A vibration laboratory must shake heavy equipment sideways. Its shaker can push horizontally, but its armature cannot carry the equipment's weight. It needs a stand-alone horizontal slip table: a working plate that carries the test item, follows the shaker along one axis and hardly moves in any other. We expect to sell 20 a year, each with the piece that joins it to the shaker.

The shaker gives 53 kN and 50.8 mm of travel, and centres the load itself. Its axis lies 398 ± 3 mm above a concrete floor. Its 17.5 in armature has 3/8-16 threads: one central, then 4, 8, 4 and 8 on circles of 4, 8, 12 and 16 in. Existing drive tooling needs four 38.1 mm bores in a row, 115.5 mm apart, in the plate's driven end.

A power unit supplies ISO VG 46 mineral oil at 20 to 50 °C: 207 bar through a 7/16-20 flare hose and 7 bar through a 1/2-20 one. It draws back 4 l/min through an M16 x 1.5 flare. The shaker stops when its 24 V interlock loop opens. Riggers use M20 swivel hoist rings.

The maker is a small heavy-machine builder with cutting, welding, machining and grinding, and outside suppliers of castings, forgings, extrusions, mouldings, composites, stone, heat treatment and catalogue parts.

| Need | Target or limit |
|---|---|
| Working face | at least 820 x 820 mm; 3/8-16 threads, 9 x 9 at 101.6 mm |
| Test item | 1,500 kg, up to 40 mm off centre |
| Moving mass with shaker connection | at most 210 kg |
| Test band | to 2,000 Hz |
| Travel between end stops | at least 56 mm |
| Side force with yaw moment | 4.5 kN with 2,000 N m |
| Shaker stopped | within 30 mm of centre, and on loss of oil pressure |
| Floor space without connection | 1,250 mm wide, 1,350 mm long |
| Shipped mass | at most 1,600 kg |
| Oil on the floor | none |

## Design

**What the table has to resist**

1. The shaker supplies the motion and the centring, so the table needs no spring. It must carry 14.7 kN of test item, take 4.5 kN sideways and resist 2,000 N m of yaw, with almost no friction along the axis.

**Carrying the weight on oil**

2. The plate slides on an oil film over a fixed flat slab. Rolling guides lose: small, fast strokes keep the same rolling contacts loaded and wear them by fretting. The slab is granite, 914.4 mm square and 110 mm thick. It does not rust and can be lapped again.

3. Four closed ring grooves under the plate feed the film, each through its own restrictor. A single groove would lose pressure everywhere when an off-centre load opened one side. Here the ring on the loaded side gains pressure. By estimate, 0.4 bar inside the rings lifts 18.5 kN on 0.04 mm of oil.

4. The film uses the 7 bar supply. At 207 bar each restrictor would pass about 30 times the oil. The film would seek about three times its thickness (∛30) and pull against the guides.

**Guiding without taking more floor**

5. The film cannot resist yaw, side force or lift. Two hydrostatic journal bearings do, in line under the plate and 414 mm apart, standing in openings through the stone. Guides outside the plate would need about 150 mm a side for 140 mm carriages with clearance, plus the 90 mm a side that the base already takes: 914 + 300 + 180 = 1,394 mm, over the 1,250 mm limit.

6. The worst sideways load on one bearing comes at the end of travel, with the side force 32 mm off centre: 4.5/2 + (2.0 + 4.5 x 0.032)/0.414 = 7.4 kN. By estimate, a 63 mm journal at 207 bar carries 21 kN at half its clearance. The play is 0.05 mm on diameter. Four pockets, each 40 mm long, lie round the middle of the shaft. At 32 mm from centre, 7 mm of the 120 mm housing still seals beyond them, after its 1 mm lead-in.

7. The shaft moves and the housing stands still. Oil comes through the plate, a front carriage and a short sealed tube into the hollow shaft. Only the front carriage clamps the shaft. Over the 236 mm between carriages, aluminium outgrows steel by 236 x 11e-6 x 30 = 0.08 mm, so the shaft slides in the tail carriage.

8. Film height is ground in, not adjusted. Stone and housings stand on one machined level: 54 mm to the shaft axis, plus 56.04 mm to the plate, less 110 mm of stone, leaves 0.04 mm. From 20 to 50 °C iron outgrows granite by about 0.013 mm over that height.

**Keeping the moving mass down**

9. The plate is 50.8 mm aluminium tooling plate, about 126 kg. Steel would weigh 366 kg. A 63 mm aluminium plate would add 30 kg and bring the moving mass to 218 kg, over the limit. Magnesium would save about 43 kg, but sound travels through it at much the same speed, so it would not raise the lengthwise resonance. I choose the more easily bought aluminium.

10. The driver bar is cast A356, about 28 kg. Its gussets gather the armature's push into a flange as thick as the plate. Cutting it from a block of over 100 kg would turn most of the metal into chips.

11. Flange and plate butt between two 12 mm 7075 retainers. Eight M24 pins clamp them, four on each side of the joint. At 480 N m each pulls about 100 kN, so friction carries 4 x 2 x 0.12 x 100 = 96 kN against 53 kN. The bar goes on the armature first, because the pins cross some of its bolt wells.

**A heavy, still base that can be lifted**

12. The base is a welded steel box filled with concrete. Solid steel in place of the concrete would add about 680 kg to a 1,400 kg table and break the 1,600 kg limit. A rib under each bearing ties deck to floor plate. Four corner screws raise the base by up to 8 mm, putting the plate's middle at 394 to 402 mm; it is then grouted and anchored.

**Getting the oil back, and stopping in time**

13. A steel moat surrounds the stone, sealed to the deck by a gasket that washers limit to 20% squeeze. With no back-pressure and oil at 50 °C, a 0.2 x 8 mm restrictor at 207 bar passes about 0.23 l/min. Eight pass 1.9 l/min, against 4 l/min of suction; the film adds little. The plate's free end starts to pass the moat's rim about 15 mm from centre, and at the end of travel it stands 457 + 32 - 480 = 9 mm outside the wall. A sheet steel lip above the rim reaches 22 mm out and slopes inwards, so what drips there runs back into the moat.

14. Ramps in the plate's edge trip a switch about 27 mm from centre. It is in series with two pressure switches on the moat's wall, one for each supply: a switch on the 207 bar supply alone would let the shaker run on after the film had lost its oil. The first is set to open at 150 bar, where by estimate a bearing still carries 21 x 150/207 = 15 kN. The second is set to open at 5 bar, where the film's restrictors still pass (5 - 0.4)/(7 - 0.4) = 70% of their oil and the film keeps ∛0.70 = 89% of its height. Two branch hoses with tees, not in the model yet, must come in the box with the table to join the switches to the supplies. Nitrile buffers stop the plate at 32 mm.

**How the pieces are made at 20 a year**

- Slip plate: portal-milled, gun-drilled and lapped; galleries run clear of the thread inserts.
- Granite: sawn, opened, cored, ground and lapped; rounded openings, no threads.
- Base: cut plate and sawn bar, welded and stress-relieved; the stone's seats are then faced in one cut.
- Moat: laser-cut and bent 5 mm sheet, seam-welded; its drip lip is bent from 2 mm sheet.
- Driver bar: cast from a foam pattern, so no die; foot, cheeks and edge carry machining stock.
- Housings and carriages: milled from continuous-cast iron bar; bores honed, locating faces ground.
- Shafts: turned 42CrMo4 tube, induction-hardened and ground.
- Feed tubes and coupling pins: turned from bar.
- Bought: restrictors, inserts, switches, branch hoses, fittings, seals, edge trim and screws.

**Order of assembly**

1. Weld, relieve and machine the base; fill it with concrete and paint it.
2. Fit levelling screws and dowels, then the moat on its gasket.
3. Lay the granite on its seats and screw it down lightly.
4. Build each shaft into its housing with buffers, carriages and feed tube; lower it on to its dowels and bolt it down.
5. Lay the face seals in the carriages, push the trim on the moat's rim and lower the plate. Tighten the carriage screws once oil pressure has centred the shafts.
6. Fit the switches and the drip lip, and strap the driver bar on for transport.

**Check against the brief**

| Target | Verdict |
|---|---|
| Working face | met: 914 x 937 mm behind the tapered nose, 9 x 9 inserts |
| 1,500 kg, 40 mm off centre | to be tested; estimate 0.02 mm of film at 18.5 kN, 50 mm off |
| Moving mass | met: about 188 kg of the 210 kg allowed; plate 126, driver bar 28, bearings, coupling and small parts about 34 |
| 2,000 Hz | probably missed; 5,100/(2 x 1.25 m) puts the first lengthwise resonance near 2,040 Hz, and the armature lowers it into the band. A face cut to 820 mm would gain only about 10%, so control through the resonance must be tested with the armature on, and the buyer asked whether a controlled resonance in the band will do; until then this stays open |
| Travel between end stops | met: 64 mm against 56 mm, of which the switch allows about 54 mm |
| Side force and yaw | to be tested; 7.4 kN against an estimated 21 kN |
| Stop within 30 mm | to be tested; the switch trips at about 27 mm, and the shaker must stop in the 3 mm left. Even 53 kN of braking stops 1,500 + 188 kg there only from √(2 x 31 x 0.003) = 0.43 m/s, so the shaker's speed and delay must first be asked of the buyer |
| Stop on oil loss | not met yet: each supply has its own pressure switch, and either one opens the loop, at 150 or at 5 bar, but the branch hoses that feed them must still be added |
| Floor space | met: 1,094 x 1,176 mm, plate fully towards the shaker |
| Shipped mass | met: about 1,400 kg |
| No oil on the floor | missed |
| Shaker axis | met: 394.4 to 402.4 mm; at 395 mm the gap under the base is only 0.6 mm, too thin to grout, and needs shims |
| Hoses, armature, drive bores | met: 7/16-20, 1/2-20 and M16 x 1.5 flares; 1 + 4 + 8 + 4 + 8 holes on the armature's circles; four 38.1 mm bores, 115.5 mm apart; the armature's 25 screws are not supplied |
| Hoist rings | met: M20 threads; the slings need a spreader beam to clear the plate |

The film has no edge seal, and the plate's driven end always overhangs the moat's rim with nothing under it, so oil can drip on the floor there. Before release a drip tray that drains into the moat must be worked out for that end, within the 1,350 - 1,176 = 174 mm of floor length still free. It must pass below the coupling, which reaches at least 12 + 12 = 24 mm under the plate, lower than the moat's rim. It must also clear the driver bar's gussets, which spread to 222 mm below the plate's middle and move with it, and it must come off so that the pins can be fitted. The buffers suit an uncoupled plate, not the shaker's full force; the shaker's own stops must act first. Roll is resisted only by the film, with the bearings holding the plate down. The shaker's push also pitches an item whose centre lies above the plate, and the 7.4 kN leaves that out. At full push, a centre only 0.2 m above the plate's middle could put 53 x 0.2/0.414 = 26 kN on each bearing if the film gave no help. Before release the table therefore needs limits for pitch and roll moment that hold for every item, low or tall. The buyer must say how high the items' centres lie; if the limits fall short of that, the bearings must be enlarged or, against pitch only, set further apart. The model does not yet have the driven end's tray, the branch hoses with their tees or the pitch and roll limits.

design.py (build123d, millimetres) builds the pieces and their assembly, and ends with product, the parts list, where each made piece names the folder of its shop programs. Its other words: bodies: what moves as one, the first standing still; joins: how the copies of a body hold; joints: a tree, each at 0 in the pose drawn; stops: copies that meet at the end of a range; followers: pushed along until they touch; cables: drawn only; order: each copy with the way it comes from, and how far; show: about six seconds of the product at work; beside: lies by the product; part_of: the larger machine; in_place: wound, tied or threaded where it sits; carries: the load of its use; yearly: how many are made in a year; spec: the ratings, loads, sizes and flows of such a product; harnesses: wires and cables with their ends, holds and runs, cut to length. Part 1 of 2:

FILE: design.py
"""Stand-alone oil-film slip table on two hydrostatic journal bearings, its driver bar strapped on for transport."""
from math import atan, degrees, radians, sqrt, tan

from build123d import *


# Moat
MOAT_W, MOAT_L, MOAT_H, MOAT_T, MOAT_R = 948, 960, 158, 5, 6
FLANGE_OUT, FLANGE_R = 27, 10
MOAT_SCREW_OUT, MOAT_SCREW_PITCH, MOAT_SCREW_COUNT = 14, 152.4, 7
FLANGE_IN, GASKET_T, GASKET_FITTED, GASKET_HOLE = 12, 2, 1.6, 18  # a washer in each hole stops the squeeze at 20%
TRIM_T, TRIM_H, TRIM_GAP, TRIM_GRIP = 3, 15, 8, 0.3
RETURN_X, RETURN_Z, RETURN_HOLE, RETURN_SEAL_T = -180, 18, 16.5, 1.5  # the scavenge pump draws 4 l/min; under 2 l/min of ISO VG 46 come in at 50 C
PICK_UP_GAP = 3  # over the deck
LIP_W, LIP_T, LIP_DROP, LIP_ROOM, LIP_SPACER, LIP_PITCH = 940, 2, 32, 8, 20, 420  # leads the drips of the plate's free end into the moat

# Base; OUT is measured from the moat's wall
FLOOR_OUT, FLOOR_T = 73, 25
ANCHOR_OUT, ANCHOR_D, ANCHOR_PITCH, ANCHOR_SEAT = 55, 17.5, 356, (26, 1)  # for M16 socket screws; the skin's weld stops short of each seat
LEVEL_OUT, LEVEL_MOUTH = 53, 24  # the corner screws lift the base up to 8, to the shaker's axis; it is then grouted and anchored
FILL_D, FILL_PITCH = 100, (800, 400)
RIB_L, RIB_T, RIB_HOLE, RIB_HOLE_PITCH = 950, 25, 50, 250
BASE_OUT, SKIN_H, SKIN_R = 39, 130, 12
SKIN_T, DECK_T, DECK_TAP = 10, 30, 17
DECK_EDGE_R = 12
LIFT_D, LIFT_HOLE, LIFT_Y, LIFT_Z, LIFT_OUT, LIFT_TAP = 40, 42, 280, 80, 64, 36
EARTH_X, EARTH_Z = 335, 30
BOSS_D, BOSS_H, BOSS_PITCH, SEAT_TAP = 80, 74, (810, 380), 26
PEDESTAL_W = 240

# Granite
GRANITE_W, GRANITE_CHAMFER = 914.4, 3
GRANITE_T, OPENING_W, OPENING_R, OPENING_PLAY = 110, 160, 25, 16
STONE_HOLE, STONE_SEAT = 16, (26, 20)  # screws at 25 N m let the base grow under the stone
FILM = 0.04  # ground into the carriages' height; 0.013 more at 50 C

PLATE_W, PLATE_L, PLATE_T, PLATE_CHAMFER = 914.4, 1047.8, 50.8, 1
NOSE_W, SHOULDER_Y = 444.5, 480
DRIVE_D, DRIVE_PITCH, DRIVE_COUNT, DRIVE_EDGE = 38.1, 115.5, 4, 42
GRID, GRID_COUNT, EXTRA_INSERT_Y = 101.6, 9, -261
INSERT, INSERT_H, INSERT_SUNK, INSERT_TAP, INSERT_MOUTH = (14.29, 2.117), 12.7, 1.3, 18, 17  # 9/16-12 outside, locking keys
INSERT_CORE, INSERT_CORE_DEPTH = 13.1, 17  # the thread is cut in a 33/64 in hole, for the insert's raised root
TEST_THREAD = (9.53, 1.588)  # 3/8-16 UNC, for the test item
PORT, PORT_X, PORT_Z, PORT_TAP = (13.16, 1.337), 19, 18, 15  # G1/4 to ISO 1179, sealed on the face
FLARE, FILM_FLARE = (11.11, 1.27), (12.7, 1.27)  # SAE J514 37 degree flares, 7/16-20 and 1/2-20, so that the hoses can't be swapped
GALLERY_D, FEED_D, OIL_HOLE_D = 8, 5, 6
BRANCH_Y, BRANCH_Z, RISER_H, STOPPER, STOPPER_TAP = 127, 36, 40, (8, 1), 11  # the film's cross galleries
# Four ring grooves, each behind its own restrictor: at 7 bar they lift 18.5 kN on a film of 0.04, with 0.4 bar inside each ring
GROOVE_W, GROOVE_DEPTH, GROOVE_RING, GROOVE_R, GROOVE_PITCH = 6, 1, (200, 320), 30, (470, 430)
CAM_FLAT, CAM_RAMP, CAM_DEPTH, CAM_H, CAM_R = 48, 9, 5, 24, 6  # trips 27 from the middle, just past the shaker's 25.4
SLING_DROP, SLING_TAP = 16, 15

# Journal bearings: at 207 bar each carries 21 kN at half its clearance and touches down at about 35 kN
CARRIAGE_Y, CARRIAGE_SCREW_X, CARRIAGE_SEAT = 325, 57, (25, 16)  # screws at 65 N m, on washers
STROKE, JOURNAL_D, AXIS_DROP, LEAD_IN = 64, 63, 56, 1
HOUSING_W, HOUSING_L, HOUSING_SUNK = 140, 120, 2
BOLT_PITCH, BOLT_SUNK = (104, 84), 18  # class 10.9, tightened to 110 N m
DOWEL_D, DOWEL_L, DOWEL_OUT, DOWEL_PLAY, DOWEL_DEPTH = 10, 30, 12, 0.02, 20
SHAFT_D, SHAFT_BORE = JOURNAL_D - 0.05, 22.2  # hardened and ground
POCKET_W, POCKET_L, POCKET_FLOOR, POCKET_R, POCKET_COUNT = 16, 40, 29, 1, 4
CAPILLARY_D, CAPILLARY_L, RESTRICTOR_L, RESTRICTOR_TAP = 0.2, 8, 12, 15  # a centred pocket stands at half the supply, warm or cold
PLUG, PLUG_TAP = (24, 1.5), 18
BUFFER_BORE, BUFFER_D, BUFFER_T = JOURNAL_D + 1, 82, 10  # for the uncoupled plate; the shaker's own stops come first
CARRIAGE_W, CARRIAGE_T, CARRIAGE_ARM, CARRIAGE_R, CARRIAGE_TAP = 140, 32, 38, 11, 26
CARRIAGE_BORE, TAIL_DROP = SHAFT_D + 0.01, 44  # honed to the shaft
LUG_W, LUG_FROM, LUG_TO, CLAMP_DROP, SLIT = 50, 34, 60, 47, 2
SEAL_D, SEAL_DEPTH = 19, 1.9  # O-ring 14 x 2.5
TUBE_D, TUBE_PLAY, TUBE_BORE, TUBE_L, TUBE_FROM = 10, 0.05, 4, 38, 19
TUBE_GROOVE_D, TUBE_GROOVE_W, TUBE_GROOVE_PITCH = 7.6, 2, 26  # O-rings 7.5 x 1.5
TUBE_MOUTH, TUBE_MOUTH_AT = 11.2, (30.5, 55)  # their lead-ins in shaft and carriage, from the shaft's axis

BAR_X, BAR_Y, BAR_TURN = 25, 17, -2.5
BAR_H, BAR_CHAMFER, SHOULDER_H = 203, 13, 113
MID_GUSSET = (222, 34, 70, 50)  # reach, height of the toe, reach of the shoulder, thickness
END_GUSSET, END_GUSSET_Y = (164, 26, 64, 44), 144
BAR_WEB = (104, 66, 58, 2 * END_GUSSET_Y)
ROOT_X, ROOT_Y, COVE, BAR_FILLET = 56, 190, 16, 6
ARMATURE = [(50.8, 4), (101.6, 8), (152.4, 4), (203.2, 8)]  # 17.5 in shaker head: radius and count of its 3/8-16 inserts
BAR_HOLE, BAR_COUNTERBORE = 10.5, 18
BAR_SEAT = 22

# Coupling: in use, the bar's flange butts on the plate's nose between two retainers; nuts at 480 N m clamp them, and friction carries 96 kN
RETAINER_W, RETAINER_T, RETAINER_PITCH = 145, 12, 2 * DRIVE_EDGE
PIN_D, PIN_SHANK, PIN_L, PIN_AF, PIN_HEAD, PIN_CHAMFER = DRIVE_D - 0.1, 74, 110, 50, 12, 2  # the shank ends 0.8 inside the stack
PIN_RELIEF_D, PIN_RELIEF_L, PIN_WASHER_T = 20, 6, 10
COUPLING_Y = 635  # until then, retainers and pins lie behind the base

STRAP_W, STRAP_T, STRAP_FLAT, STRAP_LAP, STRAP_SEAL_AT = 16, 0.5, 72, 50, 125
PAD_W, PAD_T, PAD_FITTED, PAD_TOP = 95, 4, 3, 95
PAD_SPACER_D, PAD_HOLE = 16, 15.5  # the strap's screw clamps on a spacer, not on the foam
PAD_SKIRT = [(PAD_T / 2, -34), (28, -56), (40, -108)]

# Switches and nameplates
SWITCH_X, SWITCH_Z, SWITCH_W, SWITCH_DEPTH, SWITCH_AXIS = 142, 80, 90, 66, 34
SWITCH_LUGS, SWITCH_LUG_T, SWITCH_HUB, SWITCH_PORT = (78, 102), 4, 62, 105
CONDUIT, CLAMP_L, LEAD_D = (21.3, 1.814), 26, 4  # 1/2 NPT
FILM_SWITCH_Y, FILM_SWITCH_Z = -55, 64  # on the moat's left wall, below the edge pads
TRIP_Y, TRIP_W, TRIP_L, TRIP_H, TRIP_GAP, TRIP_Z = -375, 28, 100, 30, 5, 12
PLUNGER_D, PLUNGER_L, PLUNGER_GAP, PLUNGER_TRAVEL = 12, 26, 0.5, 6  # the contact opens after 2
ROLLER_D, ROLLER_W = 10, 5
BRACKET_W, BRACKET_T, BRACKET_H, BRACKET_SHELF, BRACKET_PITCH = 56, 4, 64, 26, 32
BRACKET_SCREW_DROPS, SPACER_L = (36, 54), 10
SHELF_SCREW_X, SHELF_SCREW_SUNK, SHELF_SETTING, NUT_ROOM = 18, 5.5, 3, 8  # slots set the plunger's gap
LABEL_W, LABEL_H, LABEL_T, LABEL_TIP_R = 68, 38, 1, 11
LABEL_PINS, LABEL_PIN_D, LABEL_PIN_DEPTH = 59, 2.5, 7
PLATE_LABEL_X, BASE_LABEL_Z = -380, 68

COARSE = {4: 0.7, 5: 0.8, 6: 1, 8: 1.25, 10: 1.5, 12: 1.75, 20: 2.5, 24: 3}
M = {d: (d, pitch) for d, pitch in COARSE.items()}
CLEAR = {4: 4.5, 5: 5.5, 6: 6.6, 8: 9, 10: 11, 12: 13.5}
COUNTERBORE = {4: 8, 12: 20}
DRILL_POINT = 118
WASHER_T = 2.5  # ISO 7089 M12
ON = (Align.CENTER, Align.CENTER, Align.MIN)
UNDER = (Align.CENTER, Align.CENTER, Align.MAX)

# Levels and places that follow from the sizes
DECK_Z = FLOOR_T + SKIN_H + DECK_T
FLANGE_Z = DECK_Z + GASKET_FITTED
WALL_Z = FLANGE_Z + MOAT_T
SEAT_Z = DECK_Z + BOSS_H
GRANITE_Z = SEAT_Z + GRANITE_T
AXIS_Z = GRANITE_Z - AXIS_DROP
PLATE_Z = GRANITE_Z + FILM
TOP_Z = PLATE_Z + PLATE_T
EDGE = PLATE_W / 2
NOSE_Y = PLATE_L - EDGE
BASE_X, BASE_Y = MOAT_W / 2 + BASE_OUT, MOAT_L / 2 + BASE_OUT
LIFT_L, LIFT_HOLE_Z = MOAT_W + 2 * LIFT_OUT, LIFT_Z + (LIFT_HOLE - LIFT_D) / 2
HOUSING_TOP, HOUSING_FOOT = AXIS_DROP - HOUSING_SUNK, AXIS_DROP - GRANITE_T
CARRIAGE_PITCH = HOUSING_L + STROKE + 2 * BUFFER_T + CARRIAGE_T
CARRIAGE_TOP = AXIS_DROP + FILM
BEARING_Y = CARRIAGE_Y - CARRIAGE_PITCH / 2
SHAFT_L = CARRIAGE_PITCH + CARRIAGE_T
INLET = Rot(0, -degrees(atan(PORT_X / CARRIAGE_TOP)), 0)  # from the shaft's axis to the plate's feed hole
INLET_WAY = Plane(INLET).z_dir
OPENING_L = SHAFT_L + STROKE + 2 * OPENING_PLAY
BRACKET_X, SHELF_Z = -MOAT_W / 2 - SPACER_L - BRACKET_T / 2, WALL_Z + MOAT_H + TRIM_T + NUT_ROOM + BRACKET_T
LIP_Z = WALL_Z + MOAT_H + TRIM_T + LIP_ROOM
CHEEK_Z = SHOULDER_H + COVE
TRIP_X = -EDGE - TRIP_GAP
STRAP_Y = [BAR_Y + side * (DRIVE_COUNT - 1) * DRIVE_PITCH / 2 for side in (-1, 1)]


def row(pitch, count=2):
    return [(k - (count - 1) / 2) * pitch for k in range(count)]


def mirrored(half):
    return half + [(-x, y) for x, y in reversed(half)]


def round_moat(out, along):
    """Points on all four sides, at a distance outside the moat's wall."""
    return [(a, y) for y in row(MOAT_L + 2 * out) for a in along] + [(x, a) for x in row(MOAT_W + 2 * out) for a in along]


def u_path(x, y):
    return [(-x, 0), (-x, -y), (x, -y), (x, 0)]


MOAT_SCREWS = round_moat(MOAT_SCREW_OUT, row(MOAT_SCREW_PITCH, MOAT_SCREW_COUNT))
ANCHORS = round_moat(ANCHOR_OUT, row(ANCHOR_PITCH))
LEVELLERS = [(x, y) for x in row(MOAT_W + 2 * LEVEL_OUT) for y in row(MOAT_L + 2 * LEVEL_OUT)]
BOSSES = [(x, y) for x in row(BOSS_PITCH[0]) for y in row(BOSS_PITCH[1], 3)]
HOUSING_BOLTS = [(x, y) for x in row(BOLT_PITCH[0]) for y in row(BOLT_PITCH[1])]
DOWELS = [(x, 0) for x in row(BOLT_PITCH[0])]
POCKETS = [Rot(0, k * 360 / POCKET_COUNT, 0) * Pos(0, 0, POCKET_FLOOR) for k in range(POCKET_COUNT)]
INSERTS = [(x, y) for y in row(GRID, GRID_COUNT) for x in row(GRID, GRID_COUNT)] + [(x, EXTRA_INSERT_Y) for x in row(2 * CARRIAGE_SCREW_X)]
CARRIAGE_SCREWS = [(x, y + middle) for middle in row(2 * BEARING_Y) for y in row(CARRIAGE_PITCH) for x in row(2 * CARRIAGE_SCREW_X)]
FEEDS = [(-PORT_X, middle - CARRIAGE_PITCH / 2) for middle in row(2 * BEARING_Y)]
RISERS = [(PORT_X, y) for y in row(2 * BRANCH_Y)]
FILM_FEEDS = [(x, y) for x in row(GROOVE_PITCH[0] - GROOVE_RING[0]) for y in row(2 * BRANCH_Y)]
GALLERIES = [(x, EDGE + y + GALLERY_D) for x, y in (FEEDS[-1], RISERS[-1])]  # place and length: one for the bearings, one for the film
BRANCH_L = EDGE + FILM_FEEDS[-1][0] + GALLERY_D
PLATE_OUTLINE = mirrored([(EDGE, -EDGE), (EDGE, SHOULDER_Y), (NOSE_W / 2, NOSE_Y)])
CAM_OUTLINE = [(-EDGE + depth, TRIP_Y + y) for y, depth in mirrored([(-CAM_FLAT / 2 - 2 * CAM_RAMP, -CAM_DEPTH), (-CAM_FLAT / 2, CAM_DEPTH)])]
COUPLING_PINS = [(x, y) for y in row(RETAINER_PITCH) for x in row(DRIVE_PITCH, DRIVE_COUNT)]
BAR_BOLTS = [(0, 0)] + [(place.position.X, place.position.Y) for circle in ARMATURE for place in PolarLocations(*circle)]

# Middle lines of the bent pieces
SKIN_PATH = u_path(BASE_X - SKIN_T / 2, BASE_Y - SKIN_T / 2)
WALL_PATH = u_path((MOAT_W - MOAT_T) / 2, (MOAT_L - MOAT_T) / 2)
BRACKET_PATH = [(0, -BRACKET_H), (0, -BRACKET_T / 2), (BRACKET_SHELF, -BRACKET_T / 2)]
LIP_PATH = [(0, -LIP_DROP - 7), (0, 0), (32, -5)]  # over the rim, sloping into the moat
PAD_PATH = [(-PAD_TOP, PAD_T / 2), (PAD_T / 2, PAD_T / 2), *PAD_SKIRT]
STRAP_R = PAD_T + PAD_FITTED
STRAP_RISE = BAR_H - DRIVE_EDGE - sqrt(DRIVE_D**2 - (STRAP_W + 2.5)**2) / 2 + STRAP_T / 2  # it lies in the bar's outer holes
STRAP_KNEE = Vector(EDGE + PAD_FITTED + STRAP_T / 2, 1.2)
STRAP_CREST = Vector(BAR_X + STRAP_FLAT / 2, STRAP_RISE)
STRAP_WAY = (STRAP_CREST - Vector(0, STRAP_T) - STRAP_KNEE).normalized()
STRAP_JOINT = STRAP_KNEE + STRAP_WAY * STRAP_SEAL_AT
STRAP_PATH = [(-STRAP_KNEE.X, -SLING_DROP - 12), (-STRAP_KNEE.X, STRAP_KNEE.Y), STRAP_CREST - Vector(STRAP_FLAT, 0), STRAP_CREST,
              STRAP_JOINT + Vector(0, STRAP_T) - STRAP_WAY * STRAP_LAP / 2]
TAIL_PATH = [(STRAP_KNEE.X, -SLING_DROP - 12), STRAP_KNEE, STRAP_JOINT + STRAP_WAY * STRAP_LAP / 2]


def facing(at, way):
    """A place on a face, its z pointing out of it."""
    return Location(at, {"-Y": (90, 0, 0), "+Y": (-90, 0, 0), "+X": (0, 90, 0), "-X": (0, -90, 0), "-Z": (180, 0, 0)}[way])


def both_sides(x, y, z):
    return [facing((-x, y, z), "-X"), facing((x, y, z), "+X")]


def tap_drill(size, depth):
    """Diameter and depth of the drilled hole under a thread."""
    d, pitch = size
    return round(d - pitch + 0.01, 1), round(depth + 2.5 * pitch)


def tapped_hole(size, depth):
    core, core_depth = tap_drill(size, depth)
    Cylinder(size[0] / 2, depth, align=UNDER, mode=Mode.SUBTRACT)
    Cylinder(core / 2, core_depth, align=UNDER, mode=Mode.SUBTRACT)


def hexagon(across_flats, start, end):
    with BuildPart(mode=Mode.PRIVATE) as prism:
        with BuildSketch(Plane.XY.offset(start)):
            RegularPolygon(across_flats / 2, 6, major_radius=False)
        extrude(amount=end - start)
    return prism.part


def bent_strip(path, radius, thickness, width, start=0):
    """Sheet bent along a middle line in XY, with one inner radius; its width runs up from z = start."""
    with BuildPart(mode=Mode.PRIVATE) as strip:
        with BuildSketch(Plane.XY.offset(start)):
            with BuildLine():
                FilletPolyline(*path, radius=radius + thickness / 2)
            trace(line_width=thickness)
        extrude(amount=width, dir=(0, 0, 1))
    return strip.part


def moat_outline(out, radius, mode=Mode.ADD):
    return RectangleRounded(MOAT_W + 2 * out, MOAT_L + 2 * out, radius, mode=mode)


# ---- Base
def make_floor_plate():
    with BuildPart() as floor:
        with BuildSketch():
            moat_outline(FLOOR_OUT, 3)
        extrude(amount=FLOOR_T)
        with Locations(*[(x, y, FLOOR_T) for x, y in ANCHORS]):
            CounterBoreHole(ANCHOR_D / 2, ANCHOR_SEAT[0] / 2, ANCHOR_SEAT[1])
        with Locations(*[(x, y, FLOOR_T) for x, y in LEVELLERS]):
            CounterSinkHole(M[20][0] / 2, LEVEL_MOUTH / 2, counter_sink_angle=90)
        with GridLocations(*FILL_PITCH, 2, 3):  # with the base upside down, each bay is filled through one and vents through the other
            Hole(FILL_D / 2)
    return floor.part


def make_rear_skin():
    with BuildPart() as skin:
        add(bent_strip(SKIN_PATH, SKIN_R, SKIN_T, SKIN_H))
        with Locations(facing((0, -LIFT_Y, LIFT_HOLE_Z), "+X")):
            Hole(LIFT_HOLE / 2)
    return skin.part


def make_front_skin():
    with BuildPart() as skin:
        add(make_rear_skin())
        with Locations(facing((EARTH_X, -BASE_Y, EARTH_Z), "-Y")):
            tapped_hole(M[8], SKIN_T)
        with Locations(*[facing((x, -BASE_Y, BASE_LABEL_Z), "-Y") for x in row(LABEL_PINS)]):
            Hole(LABEL_PIN_D / 2, LABEL_PIN_DEPTH)
    return skin.part


def make_lifting_bar():
    with BuildPart() as bar:
        Cylinder(LIFT_D / 2, LIFT_L, rotation=(0, 90, 0))
        with Locations(*both_sides(LIFT_L / 2, 0, 0)):  # for M20 swivel hoist rings
            tapped_hole(M[20], LIFT_TAP)
    return bar.part


def make_deck():
    with BuildPart() as deck:
        with BuildSketch():
            moat_outline(BASE_OUT, SKIN_R + SKIN_T)
        extrude(amount=-DECK_T)
        fillet(deck.edges().group_by(Axis.Z)[-1], DECK_EDGE_R)
        with Locations(*MOAT_SCREWS):
            tapped_hole(M[8], DECK_TAP)
    return deck.part


def make_rib():
    """Ties the deck to the floor plate under a bearing; the concrete keys into its holes."""
    with BuildPart() as rib:
        Box(RIB_L, SKIN_H, RIB_T, align=ON)
        with GridLocations(RIB_HOLE_PITCH, 0, 4, 1):
            Hole(RIB_HOLE / 2)
    return rib.part


RIBS = [facing((0, y + RIB_T / 2, SKIN_H / 2), "-Y") for y in row(2 * BEARING_Y)]


def make_boss():
    with BuildPart() as boss:
        Cylinder(BOSS_D / 2, BOSS_H, align=ON)
        with Locations((0, 0, BOSS_H)):
            tapped_hole(M[12], SEAT_TAP)
    return boss.part


def make_pedestal():
    """Carries a housing and the stone on both sides of it on one face, so that the film keeps its height."""
    with BuildPart() as pedestal:
        Box(PEDESTAL_W, HOUSING_L, BOSS_H, align=UNDER)
        with Locations(*HOUSING_BOLTS):
            tapped_hole(M[12], SEAT_TAP)
        with Locations(*DOWELS):
            Hole(DOWEL_D / 2, DOWEL_DEPTH)
    return pedestal.part


def make_concrete_fill():
    with BuildPart() as fill:
        with BuildSketch():
            moat_outline(BASE_OUT - SKIN_T, SKIN_R)
        extrude(amount=SKIN_H)
        with Locations(*[facing((0, y, LIFT_Z), "+X") for y in row(2 * LIFT_Y)]):
            Hole(LIFT_D / 2)
        with Locations(*RIBS):
            add(make_rib(), mode=Mode.SUBTRACT)
    return fill.part


# ---- Moat
def make_moat_flange(thickness=MOAT_T, hole=CLEAR[8]):
    with BuildPart() as flange:
        with BuildSketch():
            moat_outline(FLANGE_OUT, FLANGE_R)
            moat_outline(-FLANGE_IN, MOAT_R, Mode.SUBTRACT)
        extrude(amount=thickness)
        with Locations(*MOAT_SCREWS):
            Hole(hole / 2)
    return flange.part


def make_gasket():
    return make_moat_flange(GASKET_T, GASKET_HOLE)


def make_rear_wall():
    return bent_strip(WALL_PATH, MOAT_R, MOAT_T, MOAT_H)


SWITCH_SCREWS = [(SWITCH_X + x, -MOAT_L / 2, SWITCH_Z + z) for x in row(SWITCH_LUGS[0]) for z in row(SWITCH_LUGS[1])]
BRACKET_SCREWS = [(-MOAT_W / 2, TRIP_Y + y, SHELF_Z - drop - WALL_Z) for drop in BRACKET_SCREW_DROPS for y in row(BRACKET_PITCH)]
FILM_SWITCH_SCREWS = [(-MOAT_W / 2, FILM_SWITCH_Y + y, FILM_SWITCH_Z + z) for y in row(SWITCH_LUGS[0]) for z in row(SWITCH_LUGS[1])]
LIP_SCREWS = [(x, -MOAT_L / 2, LIP_Z - LIP_DROP - WALL_Z) for x in row(LIP_PITCH, 3)]


def make_front_wall():
    with BuildPart() as wall:
        add(make_rear_wall())
        with Locations(facing((RETURN_X, -MOAT_L / 2, RETURN_Z), "-Y")):
            Hole(RETURN_HOLE / 2, MOAT_T)
        with Locations(*[facing(at, "-Y") for at in SWITCH_SCREWS], *[facing(at, "-X") for at in FILM_SWITCH_SCREWS]):
            tapped_hole(M[5], MOAT_T)
        with Locations(*[facing(at, "-X") for at in BRACKET_SCREWS], *[facing(at, "-Y") for at in LIP_SCREWS]):
            tapped_hole(M[4], MOAT_T)
    return wall.part


# ---- Granite and slip plate
def make_granite():
    with BuildPart() as slab:
        Box(GRANITE_W, GRANITE_W, GRANITE_T, align=UNDER)
        chamfer(slab.edges().group_by(Axis.Z)[-1], GRANITE_CHAMFER)
        with BuildSketch():
            with GridLocations(0, 2 * BEARING_Y, 1, 2):
                RectangleRounded(OPENING_W, OPENING_L, OPENING_R)
        extrude(amount=-GRANITE_T, mode=Mode.SUBTRACT)
        with Locations(*BOSSES):
            CounterBoreHole(STONE_HOLE / 2, STONE_SEAT[0] / 2, STONE_SEAT[1])
    return slab.part


def make_slip_plate():
    with BuildPart() as plate:
        with BuildSketch():
            Polygon(*PLATE_OUTLINE, align=None)
        extrude(amount=PLATE_T)
        chamfer(plate.edges().group_by(Axis.Z)[-1], PLATE_CHAMFER)
        with Locations(*[(x, NOSE_Y - DRIVE_EDGE) for x in row(DRIVE_PITCH, DRIVE_COUNT)]):
            Hole(DRIVE_D / 2)
        with Locations(*[(x, y, PLATE_T) for x, y in INSERTS]):
            tapped_hole(INSERT, INSERT_TAP)
            CounterSinkHole(INSERT[0] / 2, INSERT_MOUTH / 2, INSERT_TAP, 90)
        with Locations(*[(x, y, PLATE_T) for x, y in CARRIAGE_SCREWS]):
            CounterBoreHole(CLEAR[12] / 2, CARRIAGE_SEAT[0] / 2, CARRIAGE_SEAT[1])
        with Locations(*[facing(at, "-Z") for at in FEEDS]):
            Hole(FEED_D / 2, PORT_Z)
        with Locations(*[facing((EDGE, y, BRANCH_Z), "+X") for _, y in RISERS]):
            tapped_hole(STOPPER, STOPPER_TAP)
            Hole(OIL_HOLE_D / 2, BRANCH_L)
        for places, z, size, depth in [(RISERS, 0, STOPPER, STOPPER_TAP), (FILM_FEEDS, GROOVE_DEPTH, M[8], RESTRICTOR_TAP)]:
            with Locations(*[facing(at, "-Z") for at in places]):
                tapped_hole(size, z + depth)
                Hole(tap_drill(size, depth)[0] / 2, RISER_H)
        for x, length in GALLERIES:
            with Locations(facing((x, -EDGE, PORT_Z), "-Y")):
                tapped_hole(PORT, PORT_TAP)
                Hole(GALLERY_D / 2, length)
        with BuildSketch():
            with GridLocations(*GROOVE_PITCH, 2, 2):
                for more, mode in [(GROOVE_W, Mode.ADD), (-GROOVE_W, Mode.SUBTRACT)]:
                    RectangleRounded(GROOVE_RING[0] + more, GROOVE_RING[1] + more, GROOVE_R + more / 2, mode=mode)
        extrude(amount=GROOVE_DEPTH, mode=Mode.SUBTRACT)
        with BuildSketch() as cam:  # its ramps press the over-travel switch
            Polygon(*CAM_OUTLINE, align=None)
            fillet(cam.vertices().group_by(Axis.X)[-1], CAM_R)
        extrude(amount=CAM_H, mode=Mode.SUBTRACT)
        with Locations(*[place for y in STRAP_Y for place in both_sides(EDGE, y, PLATE_T - SLING_DROP)]):  # for lifting eyes
            tapped_hole(M[8], SLING_TAP)
        with Locations(*[facing((PLATE_LABEL_X + x, -EDGE, PLATE_T / 2), "-Y") for x in row(LABEL_PINS)]):
            Hole(LABEL_PIN_D / 2, LABEL_PIN_DEPTH)
    return plate.part


# ---- Journal bearing, about its shaft's axis
def make_housing():
    with BuildPart() as housing:
        with Locations((0, 0, HOUSING_FOOT)):
            Box(HOUSING_W, HOUSING_L, HOUSING_TOP - HOUSING_FOOT, align=ON)
        with Locations(Plane.XZ):
            Hole(JOURNAL_D / 2)
        chamfer(housing.edges().filter_by(GeomType.CIRCLE), LEAD_IN)
        with Locations(*[(x, y, HOUSING_TOP) for x, y in HOUSING_BOLTS]):
            CounterBoreHole(CLEAR[12] / 2, COUNTERBORE[12] / 2, BOLT_SUNK)
        with Locations(*[facing((x, y, HOUSING_FOOT), "-Z") for x, y in DOWELS]):
            Hole((DOWEL_D + DOWEL_PLAY) / 2, DOWEL_DEPTH)
    return housing.part


def make_shaft():
    """Oil comes in from the feed tube and leaves through a restrictor into each pocket."""
    with BuildPart() as pocket:
        with BuildSketch():
            SlotOverall(POCKET_L, POCKET_W, rotation=90)
        extrude(amount=SHAFT_D)
        fillet(pocket.edges().group_by(Axis.Z)[0], POCKET_R)
    with BuildPart() as shaft:
        Cylinder(SHAFT_D / 2, SHAFT_L, rotation=(90, 0, 45))
        chamfer(shaft.edges().filter_by(GeomType.CIRCLE), LEAD_IN)
        with Locations(Plane.XZ):
            Hole(SHAFT_BORE / 2)
        with Locations(facing((0, -SHAFT_L / 2, 0), "-Y"), facing((0, SHAFT_L / 2, 0), "+Y")):
            tapped_hole(PLUG, PLUG_TAP)
        with Locations(*POCKETS):
            add(pocket.part, mode=Mode.SUBTRACT)
            tapped_hole(M[8], RESTRICTOR_TAP)
            Cylinder(tap_drill(M[8], 0)[0] / 2, POCKET_FLOOR - SHAFT_BORE / 4, align=UNDER, mode=Mode.SUBTRACT)
        with Locations(INLET * Pos(0, -CARRIAGE_PITCH / 2, TUBE_FROM)):
            CounterSinkHole(OIL_HOLE_D / 2, TUBE_D / 2, TUBE_FROM, DRILL_POINT)
        with Locations(INLET * Pos(0, -CARRIAGE_PITCH / 2, TUBE_MOUTH_AT[0])):
            CounterSinkHole(TUBE_D / 2, TUBE_MOUTH / 2, TUBE_D, DRILL_POINT)
    return shaft.part


def make_feed_tube():
    """Seals the way from carriage to shaft, and goes home only when their holes are in line."""
    with BuildPart() as tube:
        Cylinder((TUBE_D - TUBE_PLAY) / 2, TUBE_L)
        chamfer(tube.edges().filter_by(GeomType.CIRCLE), LEAD_IN / 2)
        with BuildSketch(*[Plane.XY.offset(z) for z in row(TUBE_GROOVE_PITCH)]):
            Circle(TUBE_D / 2)
            Circle(TUBE_GROOVE_D / 2, mode=Mode.SUBTRACT)
        extrude(amount=TUBE_GROOVE_W / 2, both=True, mode=Mode.SUBTRACT)
        Hole(TUBE_BORE / 2)
    return tube.part


def make_buffer():
    return make_ring(BUFFER_BORE, BUFFER_D, BUFFER_T)


def carriage_outline(drops, top=CARRIAGE_TOP):
    """drops: how far each corner of the lower part lies under the axis."""
    with BuildSketch(mode=Mode.PRIVATE) as outline:
        Polygon(*mirrored([*[(LUG_W / 2, -drop) for drop in drops], (CARRIAGE_W / 2, AXIS_DROP - CARRIAGE_ARM), (CARRIAGE_W / 2, top)]), align=None)
        fillet([v for v in outline.vertices() if 1 - LUG_TO < v.Y < AXIS_DROP], CARRIAGE_R)
        fillet([v for v in outline.vertices() if not 1 - LUG_TO < v.Y < AXIS_DROP], 2)
    return outline.sketch


def make_tail_carriage(drops=(TAIL_DROP,)):
    """The shaft is free to slide in it as the plate warms."""
    with BuildPart() as carriage:
        with BuildSketch(Plane.XZ):
            add(carriage_outline(drops))
            Circle(CARRIAGE_BORE / 2, mode=Mode.SUBTRACT)
        extrude(amount=CARRIAGE_T / 2, both=True)
        with Locations(*[(x, 0, CARRIAGE_TOP) for x in row(2 * CARRIAGE_SCREW_X)]):
            tapped_hole(M[12], CARRIAGE_TAP)
    return carriage.part


def make_carriage():
    """Clamps the shaft and brings it the oil."""
    with BuildPart() as carriage:
        add(make_tail_carriage((LUG_TO, LUG_FROM)))
        Box(SLIT, CARRIAGE_T, LUG_TO, align=UNDER, mode=Mode.SUBTRACT)
        with Locations((-PORT_X, 0, CARRIAGE_TOP)):
            Hole(SEAL_D / 2, SEAL_DEPTH)
        with Locations(INLET * Pos(0, 0, TUBE_MOUTH_AT[1])):
            CounterSinkHole(TUBE_D / 2, TUBE_MOUTH / 2, TUBE_L, DRILL_POINT)
        with Locations(facing((0, 0, -CLAMP_DROP), "+X")):
            Cylinder(CLEAR[10] / 2, LUG_W / 2, align=ON, mode=Mode.SUBTRACT)
            tapped_hole(M[10], LUG_W / 2)
    return carriage.part


# ---- Driver bar, coupling, straps and pads
def make_driver_bar(stock=0):
    """With stock on its foot, cheeks and edge, and no holes, it is the casting."""
    cheek, root_y = PLATE_T / 2, END_GUSSET_Y + END_GUSSET[-1] / 2
    with BuildPart() as bar:
        for (reach, toe, shoulder, thickness), y in [(MID_GUSSET, 0), (BAR_WEB, 0), (END_GUSSET, END_GUSSET_Y), (END_GUSSET, -END_GUSSET_Y)]:
            with BuildSketch(Plane.XZ.offset(y)):
                Polygon(*mirrored([(reach, -stock), (reach, toe), (shoulder, SHOULDER_H)]), align=None)
            extrude(amount=thickness / 2, both=True)
        fillet(bar.edges().filter_by(Axis.Z), BAR_FILLET)
        with BuildSketch(Plane.XY.offset(-stock)):  # blends from the end gussets into the flange
            Polygon(*mirrored([(cheek, -ROOT_Y), (ROOT_X, -root_y), (ROOT_X, root_y), (cheek, ROOT_Y)]), align=None)
        extrude(amount=SHOULDER_H + stock)
        with BuildSketch(Plane.XY.offset(SHOULDER_H)):
            RectangleRounded(PLATE_T + 2 * COVE, 2 * (root_y + COVE), COVE + BAR_FILLET)
        extrude(amount=COVE + 2, taper=45)
        with BuildSketch(Plane.YZ) as flange:
            Polygon(*mirrored([(NOSE_W / 2, -stock), (NOSE_W / 2, BAR_H - BAR_CHAMFER), (NOSE_W / 2 - BAR_CHAMFER - stock, BAR_H + stock)]), align=None)
        extrude(amount=cheek, both=True)
        if stock:
            with BuildSketch(Plane.YZ):
                add(flange.sketch_local)
                Rectangle(NOSE_W, 2 * CHEEK_Z, mode=Mode.SUBTRACT)
            extrude(amount=cheek + stock, both=True)
        else:
            with Locations(*[facing((0, y, BAR_H - DRIVE_EDGE), "+X") for y in row(DRIVE_PITCH, DRIVE_COUNT)]):
                Hole(DRIVE_D / 2)
            with Locations(*[(x, y, BAR_H) for x, y in BAR_BOLTS]):
                CounterBoreHole(BAR_HOLE / 2, BAR_COUNTERBORE / 2, BAR_H - BAR_SEAT)
    return bar.part


def make_retainer():
    with BuildPart() as retainer:
        Box(NOSE_W, RETAINER_W, RETAINER_T, align=UNDER)
        with Locations(*COUPLING_PINS):
            CounterSinkHole(DRIVE_D / 2, DRIVE_D / 2 + LEAD_IN, counter_sink_angle=90)
    return retainer.part


def make_coupling_pin():
    with BuildPart() as pin:
        for d, length in [(PIN_D, PIN_SHANK), (M[24][0], PIN_L)]:
            Cylinder(d / 2, length, align=ON)
            chamfer(pin.edges().sort_by(Axis.Z)[-1], PIN_CHAMFER)
        with Locations((0, 0, PIN_SHANK)):
            add(make_ring(PIN_RELIEF_D, PIN_D, PIN_RELIEF_L), mode=Mode.SUBTRACT)
        add(hexagon(PIN_AF, -PIN_HEAD, 0))
    return pin.part


def make_strap(path=STRAP_PATH):
    with BuildPart() as strap:
        add(bent_strip(path, STRAP_R, STRAP_T, STRAP_W, -STRAP_W / 2))
        with Locations(facing((path[0][0], -SLING_DROP, 0), "+X")):
            Hole(CLEAR[8] / 2, STRAP_T)
    return strap.part


def make_strap_tail():
    return make_strap(TAIL_PATH)


def make_edge_pad():
    with BuildPart() as pad:
        add(bent_strip(PAD_PATH, PAD_T, PAD_T, PAD_W, -PAD_W / 2))
        with Locations(facing((0, -SLING_DROP, 0), "+X")):
            Hole(PAD_HOLE / 2, PAD_T)
    return pad.part


# ---- Small pieces
def make_switch_bracket():
    with BuildPart() as bracket:
        add(bent_strip(BRACKET_PATH, BRACKET_T, BRACKET_T, BRACKET_W, -BRACKET_W / 2))
        with Locations(*[facing((0, -drop, z), "+X") for drop in BRACKET_SCREW_DROPS for z in row(BRACKET_PITCH)]):
            Hole(CLEAR[4] / 2)
        with BuildSketch(Plane.XZ):
            with Locations(*[(SHELF_SCREW_X, z) for z in row(BRACKET_PITCH)]):
                SlotCenterToCenter(SHELF_SETTING, CLEAR[4])
        extrude(amount=BRACKET_T, mode=Mode.SUBTRACT)
    return bracket.part


def make_drip_lip():
    with BuildPart() as lip:
        add(bent_strip(LIP_PATH, LIP_T, LIP_T, LIP_W, -LIP_W / 2))
        with Locations(*[facing((0, -LIP_DROP, z), "+X") for z in row(LIP_PITCH, 3)]):
            Hole(CLEAR[4] / 2)
    return lip.part


def make_nameplate():
    tip, rise = LABEL_W / 2 - LABEL_TIP_R, LABEL_H / 2 - LABEL_TIP_R
    drop = (tip**2 - rise**2) / (2 * rise)  # an oval of four arcs
    with BuildPart() as label:
        with BuildSketch() as oval:
            with Locations((0, -drop)):
                Circle(drop + LABEL_H / 2)
            with Locations((0, drop)):
                Circle(drop + LABEL_H / 2, mode=Mode.INTERSECT)
            fillet(oval.vertices(), LABEL_TIP_R)
        extrude(amount=LABEL_T)
        with GridLocations(LABEL_PINS, 0, 2, 1):
            Hole(LABEL_PIN_D / 2 + 0.25)
    return label.part


# ---- Bought parts
def make_cap_screw(d, length):
    head, key = {4: (7, 3), 5: (8.5, 4), 8: (13, 6), 10: (16, 8), 12: (18, 10)}[d]
    with BuildPart() as screw:
        Cylinder(head / 2, d, align=ON)
        chamfer(screw.edges().sort_by(Axis.Z)[-1], d / 10)
        Cylinder(d / 2, length, align=UNDER)
        add(hexagon(key, 0.45 * d, d), mode=Mode.SUBTRACT)
    return screw.part


def make_strap_screw():
    with BuildPart() as screw:
        with BuildSketch(Plane.XZ):
            with BuildLine():
                Polyline((3, 4.4), (0, 4.4), (0, -16), (4, -16), (4, 0), (7, 0), (7, 0.7))
                RadiusArc((3, 4.4), (7, 0.7), 8)
            make_face()
        revolve()
        add(hexagon(5, 1.8, 4.4), mode=Mode.SUBTRACT)
    return screw.part


def make_earth_bolt():
    with BuildPart() as bolt:
        add(hexagon(13, 0, 5.3))
        Cylinder(4, 10, align=UNDER)
    return bolt.part


def make_shelf_nut():
    with BuildPart() as nut:
        add(hexagon(7, 0, 3.2))
        Cylinder(3.2, 5, align=ON)
        Hole(2)
    return nut.part


def make_nut(d, across_flats, height):
    with BuildPart() as nut:
        add(hexagon(across_flats, 0, height))
        Hole(d / 2)
    return nut.part


def make_set_screw(d, length, socket):
    with BuildPart() as screw:
        Cylinder(d / 2, length, align=UNDER)
        chamfer(screw.edges().filter_by(GeomType.CIRCLE), 0.6)
        add(hexagon(d / 2, -socket, 0), mode=Mode.SUBTRACT)
    return screw.part


def make_dowel():
    with BuildPart() as dowel:
        Cylinder(DOWEL_D / 2, DOWEL_L, align=ON)
        chamfer(dowel.edges().filter_by(GeomType.CIRCLE), 1)
    return dowel.part


def make_ring(bore, outside, thickness):
    with BuildPart() as ring:
        Cylinder(outside / 2, thickness, align=ON)
        Hole(bore / 2)
    return ring.part


def make_drive_pin():
    with BuildPart() as pin:
        Cylinder(2.2, 1.5, align=ON)
        fillet(pin.edges().sort_by(Axis.Z)[-1], 1.4)
        Cylinder(LABEL_PIN_D / 2 + 0.04, 6, align=UNDER)  # over its ridges
    return pin.part


def make_o_ring(bore, cord):
    with BuildPart() as ring:
        Torus((bore + cord) / 2, cord / 2)
    return ring.part


def make_restrictor():
    with BuildPart() as restrictor:
        add(make_set_screw(8, RESTRICTOR_L, RESTRICTOR_L - CAPILLARY_L))
        Hole(CAPILLARY_D / 2)
    return restrictor.part


def make_shaft_plug():
    with BuildPart() as plug:
        Cylinder(14.5, 4, align=ON)
        Cylinder(PLUG[0] / 2, 14, align=UNDER)
        add(hexagon(12, -3.5, 4), mode=Mode.SUBTRACT)
    return plug.part


def flare_end(d, start, end):
    """The threaded end of a tube fitting, with its 37 degree nose."""
    with Locations((0, 0, start)):
        Cylinder(d / 2, end - start - 3, align=ON)
    with Locations((0, 0, end)):
        Cone(d / 2 - 0.8, d / 2 - 0.8 - 3 * tan(radians(37)), 3, align=UNDER)


def make_supply_union(flare=FLARE):
    with BuildPart() as union:
        Cylinder(PORT[0] / 2, 12, align=UNDER)
        add(hexagon(19, 0, 8))
        flare_end(flare[0], 8, 26)
        Hole(2.2)
    return union.part


def make_return_union():
    with BuildPart() as union:
        Cylinder(8, 28, align=UNDER)
        add(hexagon(22, 0, 11))
        Cylinder(9, 18, align=ON)
        add(hexagon(22, 18, 32))
        flare_end(16, 32, 44)
        Hole(4.8)
    return union.part


def make_pick_up():
    """Turned down to the deck, so that the scavenge pump empties the moat."""
    reach = WALL_Z + RETURN_Z - DECK_Z - PICK_UP_GAP
    with BuildPart() as elbow:
        add(hexagon(22, -14, 0))
        Box(16, 16, 30, align=UNDER)
        with Locations(facing((0, 0, -22), "-Y")):
            Cylinder(7, reach, align=ON)
            Cylinder(5, reach, align=ON, mode=Mode.SUBTRACT)
        Hole(8, 12)
        Hole(4.8, 26)
    return elbow.part


def make_edge_trim():
    with BuildPart() as trim:
        with BuildSketch(Plane.XY.offset(TRIM_T)):
            moat_outline(TRIM_T, MOAT_R + MOAT_T + TRIM_T)
            moat_outline(-MOAT_T - TRIM_T, MOAT_R - TRIM_T, Mode.SUBTRACT)
        extrude(amount=-TRIM_H)
        fillet(trim.edges().group_by(Axis.Z)[-1], TRIM_T + 1)
        with BuildSketch():
            moat_outline(-TRIM_GRIP, MOAT_R + MOAT_T - TRIM_GRIP)
            moat_outline(TRIM_GRIP - MOAT_T, MOAT_R + TRIM_GRIP, Mode.SUBTRACT)
        extrude(amount=-TRIM_H, mode=Mode.SUBTRACT)
        with Locations((0, -MOAT_L / 2)):  # its two ends
            Box(TRIM_GAP, 2 * TRIM_H, 2 * TRIM_H, mode=Mode.SUBTRACT)
    return trim.part


def make_strap_crimp():
    with BuildPart() as crimp:
        Box(32, 2 * STRAP_T + 1.6, STRAP_W + 1.6)
        fillet(crimp.edges().filter_by(Axis.X), 1)
        Box(32, 2 * STRAP_T, STRAP_W, mode=Mode.SUBTRACT)
    return crimp.part


def make_pressure_switch():
    with BuildPart() as switch:
        with BuildSketch():
            RectangleRounded(SWITCH_W, SWITCH_W, 4)
        extrude(amount=SWITCH_DEPTH)
        with BuildSketch():
            with GridLocations(SWITCH_LUGS[0], 0, 2, 1):
                SlotCenterToCenter(SWITCH_LUGS[1], 12, rotation=90)
            with GridLocations(*SWITCH_LUGS, 2, 2):
                Circle(CLEAR[5] / 2, mode=Mode.SUBTRACT)
        extrude(amount=SWITCH_LUG_T)
        for start, width, thickness in [(0, SWITCH_W - 3, 1), (1, SWITCH_W + 1, 3)]:  # gasket and cover
            with BuildSketch(Plane.XY.offset(SWITCH_DEPTH + start)):
                RectangleRounded(width, width, 4)
            extrude(amount=thickness)
        with Locations((0, 0, SWITCH_DEPTH + 4)):
            with Locations((-14, -3)):  # rating plate
                Box(42, 64, 1, align=ON)
            with Locations((13, 24)):  # cap of the set-point screw
                Cylinder(6, 3, align=ON)
            with GridLocations(SWITCH_W - 10, SWITCH_W - 10, 2, 2):
                Cylinder(3.5, 2.5, align=ON)
                with Locations((0, 0, 2.5)):
                    Box(7, 1, 2, mode=Mode.SUBTRACT)
        with Locations(facing((0, 0, SWITCH_AXIS), "+X")):
            Cylinder(28, SWITCH_W / 2 + 24, align=ON)
            add(hexagon(30, -SWITCH_HUB, SWITCH_PORT))
        with Locations(facing((SWITCH_PORT, 0, SWITCH_AXIS), "+X")):
            tapped_hole(PORT, PORT_TAP)
        with Locations(facing((-SWITCH_HUB, 0, SWITCH_AXIS), "-X")):
            tapped_hole(CONDUIT, 14)
    return switch.part


def make_cable_clamp():
    with BuildPart() as clamp:
        Cylinder(CONDUIT[0] / 2, 10, align=UNDER)
        Cylinder(12.5, CLAMP_L, align=ON)
        with Locations((0, 0, 7)):
            Cylinder(15, 4)
        with Locations((0, 0, CLAMP_L - 5)):  # saddle and its two screws
            Box(40, 8, 10)
            with GridLocations(32, 0, 2, 1):
                Cylinder(2.5, 24, rotation=(90, 0, 0))
        Hole(LEAD_D / 2)
    return clamp.part


def make_elbow(flare=FLARE):
    with BuildPart() as elbow:
        Box(18, 16, 18)
        fillet(elbow.edges(), 4)
        flare_end(flare[0], 0, 28)
        with Locations(facing((0, 0, 0), "-X")):
            Cylinder(PORT[0] / 2, 25, align=ON)
            Cylinder(2.5, 25, align=ON, mode=Mode.SUBTRACT)
        Cylinder(2.2, 28, align=ON, mode=Mode.SUBTRACT)
    return elbow.part


def make_dust_cap(flare=FLARE):
    with BuildPart() as cap:
        Cylinder(8, 20, align=ON)
        fillet(cap.edges().sort_by(Axis.Z)[-1], 3)
        Hole(flare[0] / 2, 15)
    return cap.part


def make_travel_switch():
    with BuildPart() as switch:
        Box(TRIP_W, TRIP_L, TRIP_H, align=(Align.MAX, Align.CENTER, Align.MIN))
        fillet(switch.edges(), 2)
        with Locations(facing((-TRIP_W / 2, TRIP_L / 2, TRIP_H / 2), "+Y")):  # M12 socket for the shaker's interlock
            add(make_ring(9, 12, 12))
        with Locations(facing((0, 0, PLATE_Z + TRIP_Z - SHELF_Z), "+X")):
            Hole(PLUNGER_D / 2 + 0.05, PLUNGER_L - 2)
        with Locations(*[(BRACKET_X + SHELF_SCREW_X - TRIP_X, y, TRIP_H) for y in row(BRACKET_PITCH)]):
            CounterBoreHole(CLEAR[4] / 2, COUNTERBORE[4] / 2, SHELF_SCREW_SUNK)
    return switch.part


def make_switch_plunger():
    with BuildPart() as plunger:
        with Locations((0, 0, -ROLLER_D / 2)):
            Cylinder(PLUNGER_D / 2, PLUNGER_L - ROLLER_D / 2, align=UNDER)
            Cylinder(ROLLER_D / 2, ROLLER_W, rotation=(0, 90, 0))
    return plunger.part

if __name__ == "__main__":
    lifting_bar, rib, boss, pedestal, dowel = make_lifting_bar(), make_rib(), make_boss(), make_pedestal(), make_dowel()
    housing, shaft, carriage, tail_carriage, feed_tube = make_housing(), make_shaft(), make_carriage(), make_tail_carriage(), make_feed_tube()
    plug, restrictor, o_ring, tube_ring = make_shaft_plug(), make_restrictor(), make_o_ring(14, 2.5), make_o_ring(7.5, 1.5)
    strap, tail, pad, nameplate, pin = make_strap(), make_strap_tail(), make_edge_pad(), make_nameplate(), make_drive_pin()
    strap_screw, crimp, leveller, stopper = make_strap_screw(), make_strap_crimp(), make_set_screw(20, FLOOR_T, 9.75), make_set_screw(8, 8, 4)
    washer, pin_washer, pin_nut = make_ring(13, 24, WASHER_T), make_ring(25, 50, PIN_WASHER_T), make_nut(24, 36, 21.5)
    buffer, retainer, coupling_pin, shelf_nut = make_buffer(), make_retainer(), make_coupling_pin(), make_shelf_nut()
    insert, spacer = make_ring(TEST_THREAD[0], INSERT[0], INSERT_H), make_ring(4.3, 8, SPACER_L)
    lip_spacer, cable_clamp = make_ring(4.3, 8, LIP_SPACER), make_cable_clamp()
    gasket_washer, switch_washer, pad_spacer = make_ring(8.4, 16, GASKET_FITTED), make_ring(5.3, 10, 1), make_ring(8.4, PAD_SPACER_D, PAD_FITTED)
    screw = {size: make_cap_screw(*size) for size in [(4, 18), (4, 30), (4, 35), (5, 10), (8, 20), (10, 45), (12, 60), (12, 110)]}

    bearings = [Pos(0, y, AXIS_Z) for y in row(2 * BEARING_Y)]
    carriages = [at * Pos(0, -CARRIAGE_PITCH / 2, 0) for at in bearings]
    tubes = [at * INLET * Pos(0, 0, TUBE_FROM + TUBE_L / 2) for at in carriages]
    stoppers = [facing((x, y, PLATE_Z + 1), "-Z") for x, y in RISERS] + [facing((EDGE - 1, y, PLATE_Z + BRANCH_Z), "+X") for _, y in RISERS]
    straps = [facing((0, y, TOP_Z), "-Y") for y in STRAP_Y]
    labels = [facing((PLATE_LABEL_X, -EDGE, PLATE_Z + PLATE_T / 2), "-Y"), facing((0, -BASE_Y, FLOOR_T + BASE_LABEL_Z), "-Y")]
    drain = facing((RETURN_X, -MOAT_L / 2, WALL_Z + RETURN_Z), "-Y")
    earth = facing((EARTH_X, -BASE_Y, FLOOR_T + EARTH_Z), "-Y")
    switch = facing((SWITCH_X, -MOAT_L / 2, WALL_Z + SWITCH_Z), "-Y")
    film_switch = facing((-MOAT_W / 2, FILM_SWITCH_Y, WALL_Z + FILM_SWITCH_Z), "-X") * Rot(0, 0, 90)  # turned so that its lead points to the travel switch
    lip_places = [Pos(0, 0, WALL_Z) * facing(at, "-Y") for at in LIP_SCREWS]
    spacers = [Pos(0, 0, WALL_Z) * facing(at, "-X") for at in BRACKET_SCREWS]
    shelf = [Location((BRACKET_X + SHELF_SCREW_X, TRIP_Y + y, SHELF_Z)) for y in row(BRACKET_PITCH)]
    strap_ends = [at for y in STRAP_Y for at in both_sides(EDGE, y, TOP_Z - SLING_DROP)]

    assembly = Compound(children=[
        Location((0, 0, 0)) * make_floor_plate(),  # Floor plate-1
        *[Location((x, y, FLOOR_T)) * leveller for x, y in LEVELLERS],  # Levelling screw
        *[Pos(0, 0, FLOOR_T) * at * rib for at in RIBS],  # Rib
        Location((0, 0, FLOOR_T)) * make_front_skin(),  # Front skin-1
        Location((0, 0, FLOOR_T), (0, 0, 180)) * make_rear_skin(),  # Rear skin-1
        *[Location((0, y, FLOOR_T + LIFT_Z)) * lifting_bar for y in row(2 * LIFT_Y)],  # Lifting bar
        Location((0, 0, DECK_Z)) * make_deck(),  # Deck-1
        *[Location((x, y, DECK_Z)) * boss for x, y in BOSSES],  # Boss
        *[at * Pos(0, 0, HOUSING_FOOT) * pedestal for at in bearings],  # Pedestal
        *[at * Pos(x, y, HOUSING_FOOT + DOWEL_OUT - DOWEL_L) * dowel for at in bearings for x, y in DOWELS],  # Dowel
        Location((0, 0, FLOOR_T)) * make_concrete_fill(),  # Concrete fill-1
        earth * make_ring(8.4, 24, 2),  # Earth washer-1
        earth * Pos(0, 0, 2) * make_earth_bolt(),  # Earth bolt-1
        Location((0, 0, DECK_Z)) * make_gasket(),  # Gasket-1
        *[Location((x, y, DECK_Z)) * gasket_washer for x, y in MOAT_SCREWS],  # Gasket washer
        Location((0, 0, FLANGE_Z)) * make_moat_flange(),  # Moat flange-1
        Location((0, 0, WALL_Z)) * make_front_wall(),  # Front wall-1
        Location((0, 0, WALL_Z), (0, 0, 180)) * make_rear_wall(),  # Rear wall-1
        *[Location((x, y, WALL_Z)) * screw[8, 20] for x, y in MOAT_SCREWS],  # Moat screw
        Location((0, 0, WALL_Z + MOAT_H)) * make_edge_trim(),  # Edge trim-1
        drain * make_ring(16.2, 22, RETURN_SEAL_T),  # Sealing ring-1
        drain * Pos(0, 0, RETURN_SEAL_T) * make_return_union(),  # Return union-1
        drain * Pos(0, 0, -MOAT_T - 8) * make_nut(16, 24, 8),  # Bulkhead nut-1
        drain * Pos(0, 0, -MOAT_T - 10.5) * make_pick_up(),  # Pick-up elbow-1
        Location((0, 0, GRANITE_Z)) * make_granite(),  # Granite-1
        *[Location((x, y, GRANITE_Z - STONE_SEAT[1])) * washer for x, y in BOSSES],  # Granite washer
        *[Location((x, y, GRANITE_Z - STONE_SEAT[1] + WASHER_T)) * screw[12, 110] for x, y in BOSSES],  # Granite screw
        *[at * housing for at in bearings],  # Bearing housing
        *[at * Pos(x, y, HOUSING_TOP - BOLT_SUNK) * screw[12, 110] for at in bearings for x, y in HOUSING_BOLTS],  # Housing bolt
        *[at * pocket * restrictor for at in bearings for pocket in POCKETS],  # Restrictor
        *[facing((x, y, PLATE_Z + GROOVE_DEPTH), "-Z") * restrictor for x, y in FILM_FEEDS],  # Restrictor
        *[at * shaft for at in bearings],  # Shaft
        *[at * Rot(0, 0, turn) * facing((0, SHAFT_L / 2, 0), "+Y") * plug for at in bearings for turn in (0, 180)],  # Shaft plug
        *[at * Rot(0, 0, turn) * facing((0, -(HOUSING_L + STROKE) / 2, 0), "-Y") * buffer for at in bearings for turn in (0, 180)],  # Buffer
        *[at * carriage for at in carriages],  # Carriage
        *[at * Pos(0, CARRIAGE_PITCH, 0) * tail_carriage for at in carriages],  # Tail carriage
        *[at * feed_tube for at in tubes],  # Feed tube
        *[at * Pos(0, 0, z) * tube_ring for at in tubes for z in row(TUBE_GROOVE_PITCH)],  # Tube O-ring
        *[at * facing((LUG_W / 2, 0, -CLAMP_DROP), "+X") * screw[10, 45] for at in carriages],  # Clamp screw
        *[Location((x, y, PLATE_Z - SEAL_DEPTH / 2)) * o_ring for x, y in FEEDS],  # O-ring
        Location((0, 0, PLATE_Z)) * make_slip_plate(),  # Slip plate-1
        *[Location((x, y, TOP_Z - INSERT_SUNK - INSERT_H)) * insert for x, y in INSERTS],  # Thread insert
        *[Location((x, y, TOP_Z - CARRIAGE_SEAT[1])) * washer for x, y in CARRIAGE_SCREWS],  # Carriage washer
        *[Location((x, y, TOP_Z - CARRIAGE_SEAT[1] + WASHER_T)) * screw[12, 60] for x, y in CARRIAGE_SCREWS],  # Carriage screw
        *[at * stopper for at in stoppers],  # Gallery plug
        facing((-PORT_X, -EDGE, PLATE_Z + PORT_Z), "-Y") * make_supply_union(),  # Supply union-1
        facing((PORT_X, -EDGE, PLATE_Z + PORT_Z), "-Y") * make_supply_union(FILM_FLARE),  # Film union-1
        *[at * nameplate for at in labels],  # Nameplate
